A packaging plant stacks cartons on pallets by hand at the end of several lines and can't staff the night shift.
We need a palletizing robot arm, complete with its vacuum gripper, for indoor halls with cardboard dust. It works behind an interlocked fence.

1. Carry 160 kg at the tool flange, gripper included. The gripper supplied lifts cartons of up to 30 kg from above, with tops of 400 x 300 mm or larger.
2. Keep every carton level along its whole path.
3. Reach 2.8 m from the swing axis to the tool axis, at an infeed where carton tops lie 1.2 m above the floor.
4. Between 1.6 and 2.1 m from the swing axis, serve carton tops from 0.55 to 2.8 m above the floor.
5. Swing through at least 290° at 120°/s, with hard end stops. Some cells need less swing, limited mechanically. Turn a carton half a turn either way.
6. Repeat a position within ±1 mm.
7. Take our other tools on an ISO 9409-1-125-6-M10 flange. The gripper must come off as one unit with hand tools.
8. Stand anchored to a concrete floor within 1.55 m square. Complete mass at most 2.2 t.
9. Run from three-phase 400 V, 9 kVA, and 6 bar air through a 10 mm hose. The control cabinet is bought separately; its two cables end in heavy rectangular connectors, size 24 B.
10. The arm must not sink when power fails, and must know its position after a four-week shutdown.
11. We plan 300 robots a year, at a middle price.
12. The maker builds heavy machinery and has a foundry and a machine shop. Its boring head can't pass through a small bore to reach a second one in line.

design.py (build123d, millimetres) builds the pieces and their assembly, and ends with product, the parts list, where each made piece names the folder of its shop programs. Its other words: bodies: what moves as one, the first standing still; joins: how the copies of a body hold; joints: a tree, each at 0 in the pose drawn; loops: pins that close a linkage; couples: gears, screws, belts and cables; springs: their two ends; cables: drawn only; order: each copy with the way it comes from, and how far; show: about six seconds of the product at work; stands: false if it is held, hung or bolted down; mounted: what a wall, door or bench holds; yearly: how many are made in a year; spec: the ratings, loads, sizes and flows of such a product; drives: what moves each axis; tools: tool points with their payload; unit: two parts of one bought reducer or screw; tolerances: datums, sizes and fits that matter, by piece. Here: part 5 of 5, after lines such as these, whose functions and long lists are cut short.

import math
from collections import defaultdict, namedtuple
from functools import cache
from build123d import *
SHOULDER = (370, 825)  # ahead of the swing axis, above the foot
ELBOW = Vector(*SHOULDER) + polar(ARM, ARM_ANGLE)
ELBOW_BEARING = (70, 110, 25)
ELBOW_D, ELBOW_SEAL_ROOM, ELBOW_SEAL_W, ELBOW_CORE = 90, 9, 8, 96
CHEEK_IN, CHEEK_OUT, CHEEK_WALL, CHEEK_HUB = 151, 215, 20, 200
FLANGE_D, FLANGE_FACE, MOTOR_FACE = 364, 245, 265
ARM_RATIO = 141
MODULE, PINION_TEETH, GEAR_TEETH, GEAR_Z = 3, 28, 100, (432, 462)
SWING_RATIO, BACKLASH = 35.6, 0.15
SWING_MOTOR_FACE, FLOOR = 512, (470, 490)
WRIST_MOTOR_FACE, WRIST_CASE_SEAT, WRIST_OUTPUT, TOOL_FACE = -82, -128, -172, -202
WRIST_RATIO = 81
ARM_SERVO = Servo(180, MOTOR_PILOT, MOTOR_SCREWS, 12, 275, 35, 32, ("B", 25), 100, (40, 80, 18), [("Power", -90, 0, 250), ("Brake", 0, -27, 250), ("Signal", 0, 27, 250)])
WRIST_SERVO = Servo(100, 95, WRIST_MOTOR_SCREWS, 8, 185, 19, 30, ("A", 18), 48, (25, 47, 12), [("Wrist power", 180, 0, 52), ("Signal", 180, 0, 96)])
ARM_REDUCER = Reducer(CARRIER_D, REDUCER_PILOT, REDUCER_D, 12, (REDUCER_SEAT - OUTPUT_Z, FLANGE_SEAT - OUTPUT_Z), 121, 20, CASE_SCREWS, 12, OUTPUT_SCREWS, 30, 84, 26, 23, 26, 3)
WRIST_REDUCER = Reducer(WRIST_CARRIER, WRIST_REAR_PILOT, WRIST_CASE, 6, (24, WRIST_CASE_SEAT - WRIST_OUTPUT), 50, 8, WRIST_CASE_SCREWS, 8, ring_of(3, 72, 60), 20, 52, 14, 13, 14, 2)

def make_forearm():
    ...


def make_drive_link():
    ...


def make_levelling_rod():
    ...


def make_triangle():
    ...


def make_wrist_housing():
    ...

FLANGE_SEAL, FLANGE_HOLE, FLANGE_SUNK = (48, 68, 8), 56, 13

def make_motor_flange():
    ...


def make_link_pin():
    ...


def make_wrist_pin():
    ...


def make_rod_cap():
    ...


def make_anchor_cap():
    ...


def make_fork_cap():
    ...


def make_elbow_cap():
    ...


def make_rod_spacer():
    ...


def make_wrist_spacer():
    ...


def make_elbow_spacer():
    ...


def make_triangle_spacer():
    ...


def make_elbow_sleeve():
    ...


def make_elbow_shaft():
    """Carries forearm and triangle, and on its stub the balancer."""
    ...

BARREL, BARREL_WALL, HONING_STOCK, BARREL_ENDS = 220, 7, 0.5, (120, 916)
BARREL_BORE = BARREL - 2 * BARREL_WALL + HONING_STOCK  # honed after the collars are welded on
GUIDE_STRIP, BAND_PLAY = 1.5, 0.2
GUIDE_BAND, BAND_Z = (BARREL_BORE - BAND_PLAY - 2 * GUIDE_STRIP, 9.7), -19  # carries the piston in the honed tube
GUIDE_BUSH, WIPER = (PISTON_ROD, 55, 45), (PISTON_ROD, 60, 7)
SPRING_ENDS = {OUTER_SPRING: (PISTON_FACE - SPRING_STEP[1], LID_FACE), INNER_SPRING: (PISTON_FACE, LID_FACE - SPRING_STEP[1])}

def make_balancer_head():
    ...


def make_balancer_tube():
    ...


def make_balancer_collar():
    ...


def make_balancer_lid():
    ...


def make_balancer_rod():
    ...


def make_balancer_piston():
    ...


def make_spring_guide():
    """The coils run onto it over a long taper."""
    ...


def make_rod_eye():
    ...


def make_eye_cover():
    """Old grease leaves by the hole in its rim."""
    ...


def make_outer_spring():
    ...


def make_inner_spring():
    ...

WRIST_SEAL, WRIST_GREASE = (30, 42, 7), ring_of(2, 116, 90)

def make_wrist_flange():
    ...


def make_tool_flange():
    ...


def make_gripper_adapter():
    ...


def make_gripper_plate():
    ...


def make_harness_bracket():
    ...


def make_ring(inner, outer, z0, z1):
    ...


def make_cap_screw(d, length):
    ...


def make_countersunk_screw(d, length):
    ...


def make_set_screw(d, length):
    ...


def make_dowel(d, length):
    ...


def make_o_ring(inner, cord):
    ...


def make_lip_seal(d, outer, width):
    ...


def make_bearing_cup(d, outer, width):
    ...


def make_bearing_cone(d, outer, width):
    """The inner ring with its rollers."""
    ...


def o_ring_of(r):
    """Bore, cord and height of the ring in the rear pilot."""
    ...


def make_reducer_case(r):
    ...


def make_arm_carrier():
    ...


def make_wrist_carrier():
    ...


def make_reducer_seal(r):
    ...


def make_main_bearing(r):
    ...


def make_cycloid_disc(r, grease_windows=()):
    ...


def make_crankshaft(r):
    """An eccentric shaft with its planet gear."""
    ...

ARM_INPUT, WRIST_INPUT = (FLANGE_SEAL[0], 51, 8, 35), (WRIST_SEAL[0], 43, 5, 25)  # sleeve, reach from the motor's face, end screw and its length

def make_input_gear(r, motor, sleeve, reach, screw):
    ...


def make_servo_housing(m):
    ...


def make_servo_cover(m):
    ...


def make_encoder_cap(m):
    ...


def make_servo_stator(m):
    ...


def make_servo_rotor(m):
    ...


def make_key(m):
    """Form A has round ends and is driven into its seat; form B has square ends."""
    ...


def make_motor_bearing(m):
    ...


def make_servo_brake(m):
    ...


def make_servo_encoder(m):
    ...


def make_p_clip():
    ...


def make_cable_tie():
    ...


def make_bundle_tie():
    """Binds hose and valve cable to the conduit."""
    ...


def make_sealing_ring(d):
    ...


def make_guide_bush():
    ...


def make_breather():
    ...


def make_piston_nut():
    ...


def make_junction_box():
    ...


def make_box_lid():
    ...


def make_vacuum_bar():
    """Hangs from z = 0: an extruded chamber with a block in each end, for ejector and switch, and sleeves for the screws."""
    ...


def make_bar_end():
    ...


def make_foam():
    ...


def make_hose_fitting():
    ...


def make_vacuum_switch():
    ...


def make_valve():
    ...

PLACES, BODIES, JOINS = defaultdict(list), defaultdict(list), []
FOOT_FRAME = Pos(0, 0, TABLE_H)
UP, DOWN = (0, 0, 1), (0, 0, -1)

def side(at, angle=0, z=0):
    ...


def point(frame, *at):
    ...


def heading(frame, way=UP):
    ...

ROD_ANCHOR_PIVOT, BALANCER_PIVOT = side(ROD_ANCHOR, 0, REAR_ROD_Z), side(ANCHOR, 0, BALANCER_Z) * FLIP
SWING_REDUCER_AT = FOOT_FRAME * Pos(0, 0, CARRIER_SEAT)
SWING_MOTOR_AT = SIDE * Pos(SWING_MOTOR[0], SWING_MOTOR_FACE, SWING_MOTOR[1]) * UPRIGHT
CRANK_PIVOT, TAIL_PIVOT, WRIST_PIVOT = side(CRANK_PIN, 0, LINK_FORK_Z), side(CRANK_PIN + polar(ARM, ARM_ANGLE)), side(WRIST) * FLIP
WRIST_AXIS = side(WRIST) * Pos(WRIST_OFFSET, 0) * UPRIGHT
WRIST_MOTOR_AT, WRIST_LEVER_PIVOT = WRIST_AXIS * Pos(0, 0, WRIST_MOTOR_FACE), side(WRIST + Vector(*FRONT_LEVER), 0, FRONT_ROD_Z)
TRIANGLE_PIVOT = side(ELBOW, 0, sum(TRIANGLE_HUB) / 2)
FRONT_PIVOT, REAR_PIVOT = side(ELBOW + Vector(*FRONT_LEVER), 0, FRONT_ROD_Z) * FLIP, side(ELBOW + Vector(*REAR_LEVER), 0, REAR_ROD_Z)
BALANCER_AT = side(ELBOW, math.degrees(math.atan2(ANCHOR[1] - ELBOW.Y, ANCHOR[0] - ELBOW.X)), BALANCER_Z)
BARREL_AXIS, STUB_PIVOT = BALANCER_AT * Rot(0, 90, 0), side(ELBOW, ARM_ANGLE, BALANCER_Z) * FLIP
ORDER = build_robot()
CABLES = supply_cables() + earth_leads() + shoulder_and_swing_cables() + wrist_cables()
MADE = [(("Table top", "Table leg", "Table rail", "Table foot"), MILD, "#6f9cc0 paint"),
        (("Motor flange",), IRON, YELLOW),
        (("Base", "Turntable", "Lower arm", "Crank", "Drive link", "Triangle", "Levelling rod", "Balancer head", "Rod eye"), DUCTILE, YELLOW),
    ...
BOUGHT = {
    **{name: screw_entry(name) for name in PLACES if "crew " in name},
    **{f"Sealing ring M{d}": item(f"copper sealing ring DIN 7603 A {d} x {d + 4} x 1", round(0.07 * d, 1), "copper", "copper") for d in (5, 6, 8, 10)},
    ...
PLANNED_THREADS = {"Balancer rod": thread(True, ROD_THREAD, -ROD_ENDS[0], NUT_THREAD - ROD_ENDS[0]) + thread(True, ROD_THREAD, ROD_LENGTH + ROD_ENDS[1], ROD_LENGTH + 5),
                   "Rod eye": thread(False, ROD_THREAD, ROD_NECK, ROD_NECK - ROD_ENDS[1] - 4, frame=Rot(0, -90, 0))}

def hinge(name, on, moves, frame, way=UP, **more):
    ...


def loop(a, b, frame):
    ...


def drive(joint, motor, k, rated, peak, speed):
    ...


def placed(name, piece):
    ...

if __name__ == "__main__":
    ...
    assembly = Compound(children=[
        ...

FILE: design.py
        *placed("Motor flange", make_motor_flange()),  # Motor flange
        *placed("Input seal", make_lip_seal(*FLANGE_SEAL)),  # Input seal
        *placed("Arm reducer case", make_reducer_case(ARM_REDUCER)),  # Arm reducer case
        *placed("Arm main bearing", make_main_bearing(ARM_REDUCER)),  # Arm main bearing
        *placed("Arm reducer carrier", make_arm_carrier()),  # Arm reducer carrier
        *placed("Arm cycloid disc", make_cycloid_disc(ARM_REDUCER)),  # Arm cycloid disc
        *placed("Arm crankshaft", make_crankshaft(ARM_REDUCER)),  # Arm crankshaft
        *placed("Arm output seal", make_reducer_seal(ARM_REDUCER)),  # Arm output seal
        *placed("Arm O-ring", make_o_ring(*o_ring_of(ARM_REDUCER)[:2])),  # Arm O-ring
        *placed("Arm motor housing", make_servo_housing(ARM_SERVO)),  # Arm motor housing
        *placed("Arm motor stator", make_servo_stator(ARM_SERVO)),  # Arm motor stator
        *placed("Arm motor brake", make_servo_brake(ARM_SERVO)),  # Arm motor brake
        *placed("Arm motor encoder", make_servo_encoder(ARM_SERVO)),  # Arm motor encoder
        *placed("Arm motor cover", make_servo_cover(ARM_SERVO)),  # Arm motor cover
        *placed("Arm motor bearing", make_motor_bearing(ARM_SERVO)),  # Arm motor bearing
        *placed("Arm motor rotor", make_servo_rotor(ARM_SERVO)),  # Arm motor rotor
        *placed("Arm input gear", make_input_gear(ARM_REDUCER, ARM_SERVO, *ARM_INPUT[:3])),  # Arm input gear
        *placed("Sealing ring M8", make_sealing_ring(8)),  # Sealing ring M8
        *placed("Sealing ring M10", make_sealing_ring(10)),  # Sealing ring M10
        *placed("Drive link", make_drive_link()),  # Drive link
        *placed("Levelling rod", make_levelling_rod()),  # Levelling rod
        *placed("Rod spacer", make_rod_spacer()),  # Rod spacer
        *placed("Triangle", make_triangle()),  # Triangle
        *placed("Elbow bearing cup", make_bearing_cup(*ELBOW_BEARING)),  # Elbow bearing cup
        *placed("Elbow bearing cone", make_bearing_cone(*ELBOW_BEARING)),  # Elbow bearing cone
        *placed("Elbow seal", make_lip_seal(ELBOW_D, ELBOW_BEARING[1], ELBOW_SEAL_W)),  # Elbow seal
        *placed("Triangle spacer", make_triangle_spacer()),  # Triangle spacer
        *placed("Rod cap", make_rod_cap()),  # Rod cap
        *placed("Forearm", make_forearm()),  # Forearm
        *placed("Elbow spacer", make_elbow_spacer()),  # Elbow spacer
        *placed("Wrist spacer", make_wrist_spacer()),  # Wrist spacer
        *placed("Harness bracket", make_harness_bracket()),  # Harness bracket
        *placed("Junction box", make_junction_box()),  # Junction box
        *placed("Box lid", make_box_lid()),  # Box lid
        *placed("Elbow shaft", make_elbow_shaft()),  # Elbow shaft
        *placed("Elbow sleeve", make_elbow_sleeve()),  # Elbow sleeve
        *placed("Link pin", make_link_pin()),  # Link pin
        *placed("Fork cap", make_fork_cap()),  # Fork cap
        *placed("Wrist flange", make_wrist_flange()),  # Wrist flange
        *placed("Wrist input seal", make_lip_seal(*WRIST_SEAL)),  # Wrist input seal
        *placed("Wrist motor housing", make_servo_housing(WRIST_SERVO)),  # Wrist motor housing
        *placed("Wrist motor stator", make_servo_stator(WRIST_SERVO)),  # Wrist motor stator
        *placed("Wrist motor brake", make_servo_brake(WRIST_SERVO)),  # Wrist motor brake
        *placed("Wrist motor encoder", make_servo_encoder(WRIST_SERVO)),  # Wrist motor encoder
        *placed("Wrist motor cover", make_servo_cover(WRIST_SERVO)),  # Wrist motor cover
        *placed("Wrist motor cap", make_encoder_cap(WRIST_SERVO)),  # Wrist motor cap
        *placed("Wrist motor bearing", make_motor_bearing(WRIST_SERVO)),  # Wrist motor bearing
        *placed("Wrist motor rotor", make_servo_rotor(WRIST_SERVO)),  # Wrist motor rotor
        *placed("Small key", make_key(WRIST_SERVO)),  # Small key
        *placed("Wrist input gear", make_input_gear(WRIST_REDUCER, WRIST_SERVO, *WRIST_INPUT[:3])),  # Wrist input gear
        *placed("Sealing ring M5", make_sealing_ring(5)),  # Sealing ring M5
        *placed("Wrist housing", make_wrist_housing()),  # Wrist housing
        *placed("Wrist reducer case", make_reducer_case(WRIST_REDUCER)),  # Wrist reducer case
        *placed("Wrist main bearing", make_main_bearing(WRIST_REDUCER)),  # Wrist main bearing
        *placed("Wrist reducer carrier", make_wrist_carrier()),  # Wrist reducer carrier
        *placed("Wrist cycloid disc", make_cycloid_disc(WRIST_REDUCER)),  # Wrist cycloid disc
        *placed("Wrist crankshaft", make_crankshaft(WRIST_REDUCER)),  # Wrist crankshaft
        *placed("Wrist output seal", make_reducer_seal(WRIST_REDUCER)),  # Wrist output seal
        *placed("Wrist O-ring", make_o_ring(*o_ring_of(WRIST_REDUCER)[:2])),  # Wrist O-ring
        *placed("Tool flange", make_tool_flange()),  # Tool flange
        *placed("Wrist pin", make_wrist_pin()),  # Wrist pin
        *placed("Elbow cap", make_elbow_cap()),  # Elbow cap
        *placed("Rod eye", make_rod_eye()),  # Rod eye
        *placed("Anchor cap", make_anchor_cap()),  # Anchor cap
        *placed("Eye cover", make_eye_cover()),  # Eye cover
        *placed("Balancer lid", make_balancer_lid()),  # Balancer lid
        *placed("Guide bush", make_guide_bush()),  # Guide bush
        *placed("Wiper", make_lip_seal(*WIPER)),  # Wiper
        *placed("Balancer rod", make_balancer_rod()),  # Balancer rod
        *placed("Inner spring", make_inner_spring()),  # Inner spring
        *placed("Outer spring", make_outer_spring()),  # Outer spring
        *placed("Balancer piston", make_balancer_piston()),  # Balancer piston
        *placed("Spring guide", make_spring_guide()),  # Spring guide
        *placed("Guide band", make_ring(GUIDE_BAND[0], BARREL_BORE - BAND_PLAY, 0, GUIDE_BAND[1])),  # Guide band
        *placed("Piston nut", make_piston_nut()),  # Piston nut
        *placed("Balancer head", make_balancer_head()),  # Balancer head
        *placed("Breather", make_breather()),  # Breather
        *placed("Balancer tube", make_balancer_tube()),  # Balancer tube
        *placed("Balancer collar", make_balancer_collar()),  # Balancer collar
        *placed("Cable tie", make_cable_tie()),  # Cable tie
        *placed("Bundle tie", make_bundle_tie()),  # Bundle tie
        *placed("P-clip", make_p_clip()),  # P-clip
        *placed("Gripper plate", make_gripper_plate()),  # Gripper plate
        *placed("Gripper adapter", make_gripper_adapter()),  # Gripper adapter
        *placed("Valve", make_valve()),  # Valve
        *placed("Vacuum bar", make_vacuum_bar()),  # Vacuum bar
        *placed("Bar end", make_bar_end()),  # Bar end
        *placed("Foam pad", make_foam()),  # Foam pad
        *placed("Vacuum switch", make_vacuum_switch()),  # Vacuum switch
        *placed("Hose fitting", make_hose_fitting()),  # Hose fitting
        *placed("Countersunk screw M6x20, thread lock", make_countersunk_screw(6, 20)),  # Countersunk screw M6x20, thread lock
        *placed("Countersunk screw M6x25, thread lock", make_countersunk_screw(6, 25)),  # Countersunk screw M6x25, thread lock
        *placed("Countersunk screw M8x20, thread lock", make_countersunk_screw(8, 20)),  # Countersunk screw M8x20, thread lock
        *placed("Dowel 8x20", make_dowel(8, 20)),  # Dowel 8x20
        *placed("Dowel 10x20", make_dowel(10, 20)),  # Dowel 10x20
        *placed("Dowel 10x70", make_dowel(10, 70)),  # Dowel 10x70
        *placed("Dowel 16x40", make_dowel(16, 40)),  # Dowel 16x40
        *placed("Dowel 20x40", make_dowel(20, 40)),  # Dowel 20x40
        *placed("Dowel 20x60", make_dowel(20, 60)),  # Dowel 20x60

        *placed("Screw M3x6", make_cap_screw(3, 6)),  # Screw M3x6
        *placed("Screw M4x8", make_cap_screw(4, 8)),  # Screw M4x8
        *placed("Screw M4x10", make_cap_screw(4, 10)),  # Screw M4x10
        *placed("Screw M4x20, thread lock", make_cap_screw(4, 20)),  # Screw M4x20, thread lock
        *placed("Screw M4x30, thread lock", make_cap_screw(4, 30)),  # Screw M4x30, thread lock
        *placed("Screw M5x25, thread lock", make_cap_screw(5, 25)),  # Screw M5x25, thread lock
        *placed("Screw M6x10", make_cap_screw(6, 10)),  # Screw M6x10
        *placed("Screw M6x12", make_cap_screw(6, 12)),  # Screw M6x12
        *placed("Screw M6x14, thread lock", make_cap_screw(6, 14)),  # Screw M6x14, thread lock
        *placed("Screw M8x25, thread lock", make_cap_screw(8, 25)),  # Screw M8x25, thread lock
        *placed("Screw M8x30", make_cap_screw(8, 30)),  # Screw M8x30
        *placed("Screw M8x35, thread lock", make_cap_screw(8, 35)),  # Screw M8x35, thread lock
        *placed("Screw M8x50", make_cap_screw(8, 50)),  # Screw M8x50
        *placed("Screw M10x12", make_cap_screw(10, 12)),  # Screw M10x12
        *placed("Screw M10x25, thread lock", make_cap_screw(10, 25)),  # Screw M10x25, thread lock
        *placed("Screw M10x30", make_cap_screw(10, 30)),  # Screw M10x30
        *placed("Screw M10x35", make_cap_screw(10, 35)),  # Screw M10x35
        *placed("Screw M10x40", make_cap_screw(10, 40)),  # Screw M10x40
        *placed("Screw M10x45, thread lock", make_cap_screw(10, 45)),  # Screw M10x45, thread lock
        *placed("Screw M12x25, thread lock", make_cap_screw(12, 25)),  # Screw M12x25, thread lock
        *placed("Screw M12x40", make_cap_screw(12, 40)),  # Screw M12x40
        *placed("Screw M12x50", make_cap_screw(12, 50)),  # Screw M12x50
        *placed("Screw M12x70", make_cap_screw(12, 70)),  # Screw M12x70
        *placed("Screw M16x55, thread lock", make_cap_screw(16, 55)),  # Screw M16x55, thread lock
        *placed("Screw M16x60", make_cap_screw(16, 60)),  # Screw M16x60
        *placed("Screw M16x110, thread lock", make_cap_screw(16, 110)),  # Screw M16x110, thread lock
        *placed("Screw M16x160, thread lock", make_cap_screw(16, 160)),  # Screw M16x160, thread lock
        *placed("Screw M20x60", make_cap_screw(20, 60)),  # Screw M20x60
        *placed("Set screw M8x10, thread lock", make_set_screw(8, 10)),  # Set screw M8x10, thread lock
    ])

product = {
    "name": "Palletizing robot",
    "yearly": 300,
    "pieces": {**{name: {"folder": name.lower().replace(" ", "_"), "material": material, "finish": finish, **({"threads": PLANNED_THREADS[name]} if name in PLANNED_THREADS else {})}
                  for names, material, finish in MADE for name in names}, **BOUGHT},
    "bodies": dict(BODIES),
    "joins": JOINS,
    "joints": [
        hinge("swing", "frame", "turntable", SWING_REDUCER_AT * Pos(0, 0, 80), range=[-255, 75]),
        hinge("centre gear", "turntable", "centre gear", FOOT_FRAME * Pos(0, 0, FLOOR[0])),
        hinge("swing rotor", "turntable", "swing rotor", SWING_MOTOR_AT),
        # The controller also keeps the difference of crank and shoulder within the elbow's range. Here each has its own whole range
        hinge("shoulder", "turntable", "lower arm", side(SHOULDER, 0, -CHEEK_IN), range=[-0.5, 124.5], after={"crank": 83.5}),
        hinge("lower arm rotor", "turntable", "lower arm rotor", side(SHOULDER, 0, -MOTOR_FACE)),
        hinge("crank", "turntable", "crank", side(SHOULDER, 0, CHEEK_IN), range=[-8.5, 116.5], after={"shoulder": 32.5}),
        hinge("crank rotor", "turntable", "crank rotor", side(SHOULDER, 0, MOTOR_FACE)),
        hinge("elbow", "lower arm", "forearm", side(ELBOW), range=[-41, 84]),
        hinge("link", "crank", "link", CRANK_PIVOT, range=[-84, 41]),
        hinge("triangle", "lower arm", "triangle", TRIANGLE_PIVOT, range=[-124.5, 0.5]),
        hinge("rear rod", "turntable", "rear rod", ROD_ANCHOR_PIVOT, range=[-0.5, 124.5]),
        hinge("wrist pivot", "forearm", "wrist", WRIST_PIVOT, DOWN, range=[-116.5, 8.5]),
        hinge("front rod", "triangle", "front rod", FRONT_PIVOT, DOWN, range=[-8.5, 116.5]),
        hinge("balancer", "lower arm", "balancer", BALANCER_AT, range=[-0.1, 19.3]),
        {"name": "balancer rod", "type": "slide", "on": "balancer", "moves": "balancer rod", "at": point(BARREL_AXIS, 0, 0, BARREL_ENDS[1]), "axis": heading(BARREL_AXIS), "range": [-252, 4]},
        hinge("flange", "wrist", "flange", WRIST_AXIS * Pos(0, 0, WRIST_CASE_SEAT - 14), range=[-360, 360]),
        hinge("wrist rotor", "wrist", "wrist rotor", WRIST_MOTOR_AT)],
    "loops": [loop("link", "forearm", TAIL_PIVOT), loop("rear rod", "triangle", REAR_PIVOT), loop("front rod", "wrist", WRIST_LEVER_PIVOT), loop("balancer rod", "turntable", BALANCER_PIVOT)],
    "couples": [
        {"follows": "centre gear", "drive": "swing", "ratio": -SWING_RATIO, "between": ["Centre gear-1", "Swing crankshaft-1"], "unit": True},
        {"follows": "swing rotor", "drive": "centre gear", "ratio": -GEAR_TEETH / PINION_TEETH, "between": ["Swing pinion-1", "Centre gear-1"]},
        {"follows": "lower arm rotor", "drive": "shoulder", "ratio": ARM_RATIO, "between": ["Arm input gear-1", "Arm crankshaft-1"], "unit": True},
        {"follows": "crank rotor", "drive": "crank", "ratio": ARM_RATIO, "between": ["Arm input gear-2", "Arm crankshaft-4"], "unit": True},
        {"follows": "wrist rotor", "drive": "flange", "ratio": WRIST_RATIO, "between": ["Wrist input gear-1", "Wrist crankshaft-1"], "unit": True}],
    "springs": [{"copy": f"{name}-1", "from": ["balancer rod", point(BARREL_AXIS, 0, 0, start)], "to": ["balancer", point(BARREL_AXIS, 0, 0, end)]}
                for name, (start, end) in zip(("Outer spring", "Inner spring"), SPRING_ENDS.values())],
    "drives": [drive("swing", "Swing", 1, 3100, 7800, 120), drive("shoulder", "Arm", 1, 4200, 10500, 120), drive("crank", "Arm", 2, 4200, 10500, 108), drive("flange", "Wrist", 1, 330, 980, 288)],
    "tools": [{"on": "Tool flange-1", "at": point(WRIST_AXIS, 0, 0, TOOL_FACE), "payload_kg": 160}],
    # Electrics. The cabinet, 3 x 400 V 9 kVA, holds a 32 A breaker, the four fused drivers, the 24 V supply with a fuse to each output, and the safety relay.
    #   Its stop buttons, and the gate of the fence that the robot works in, cut the drivers and drop the brakes.
    #   With someone inside the fence, the arm moves only while an enabling switch is held, at 250 mm/s at most. The cabinet caps its whole draw at 9 kVA.
    #   Until the gripper has stronger bars, it keeps the swing under a carton to 80 degrees/s, and takes 1 s to start and to brake it.
    #   Motor rails, from the drivers through the first socket (70 A a pin): swing 26 A, shoulder and crank 17 A, each limited to 42 A peak, on 4 x 6 mm2;
    #     wrist 4.7 A, 14 A peak, on 4 x 1.5 mm2, with its brake's pair.
    #     Plugs: 46 A on the large motors, 20 A at the wrist. Power, brake and encoder each have a size of their own.
    #   Earth, from the first socket, on 6 mm2 with toothed washers: to the stud on the connector plate, from there to the base and from its foot to the table;
    #     up the sleeve to the turntable and on to the lower arm; by each motor's cable to its housing, and by a core of the red cable to the junction box and the forearm.
    #   24 V 5 A, from the cabinet through the second socket: three brakes of 1 A, each on its own output and cable; the wrist's brake, 0.4 A; through the red cable and the
    #     junction box two valves of 0.1 A on outputs, and two vacuum switches on inputs.
    #   5 V 0.8 A, from the drivers through the second socket: four encoders with the motors' thermistors, each on its own screened cable.
    #   3.6 V 0.2 mA, from the cell on the battery board, by four red leads into the encoders' cables: it keeps their count of turns.
    #   Air, 6 bar, from the inlet by the pink hose through both valves to the ejectors of the vacuum bars.
    "cables": CABLES,
    "order": ORDER,
    "show": [{"move": {"shoulder": 45, "crank": 35}, "seconds": 1}, {"move": {"swing": -170, "flange": 90, "shoulder": 65, "crank": 65}, "seconds": 1.6},
             {"move": {"shoulder": 25, "crank": 45}, "seconds": 0.8}, {"move": {"shoulder": 70, "crank": 70}, "seconds": 0.8},
             {"move": {"swing": 0, "flange": 0, "shoulder": 40, "crank": 30}, "seconds": 1.6}, {"move": {"shoulder": 0, "crank": 0}, "seconds": 0.8}],
    "tolerances": {"together": [["Base", "Stop ring"]]},
    "stands": False,
    "mounted": [f"Table foot-{k}" for k in range(1, 5)],
    "spec": {"grams": 1730000, "volts": 400, "watts": 9000, "mates": [["Tool flange-1", "PCD 125"]]}}
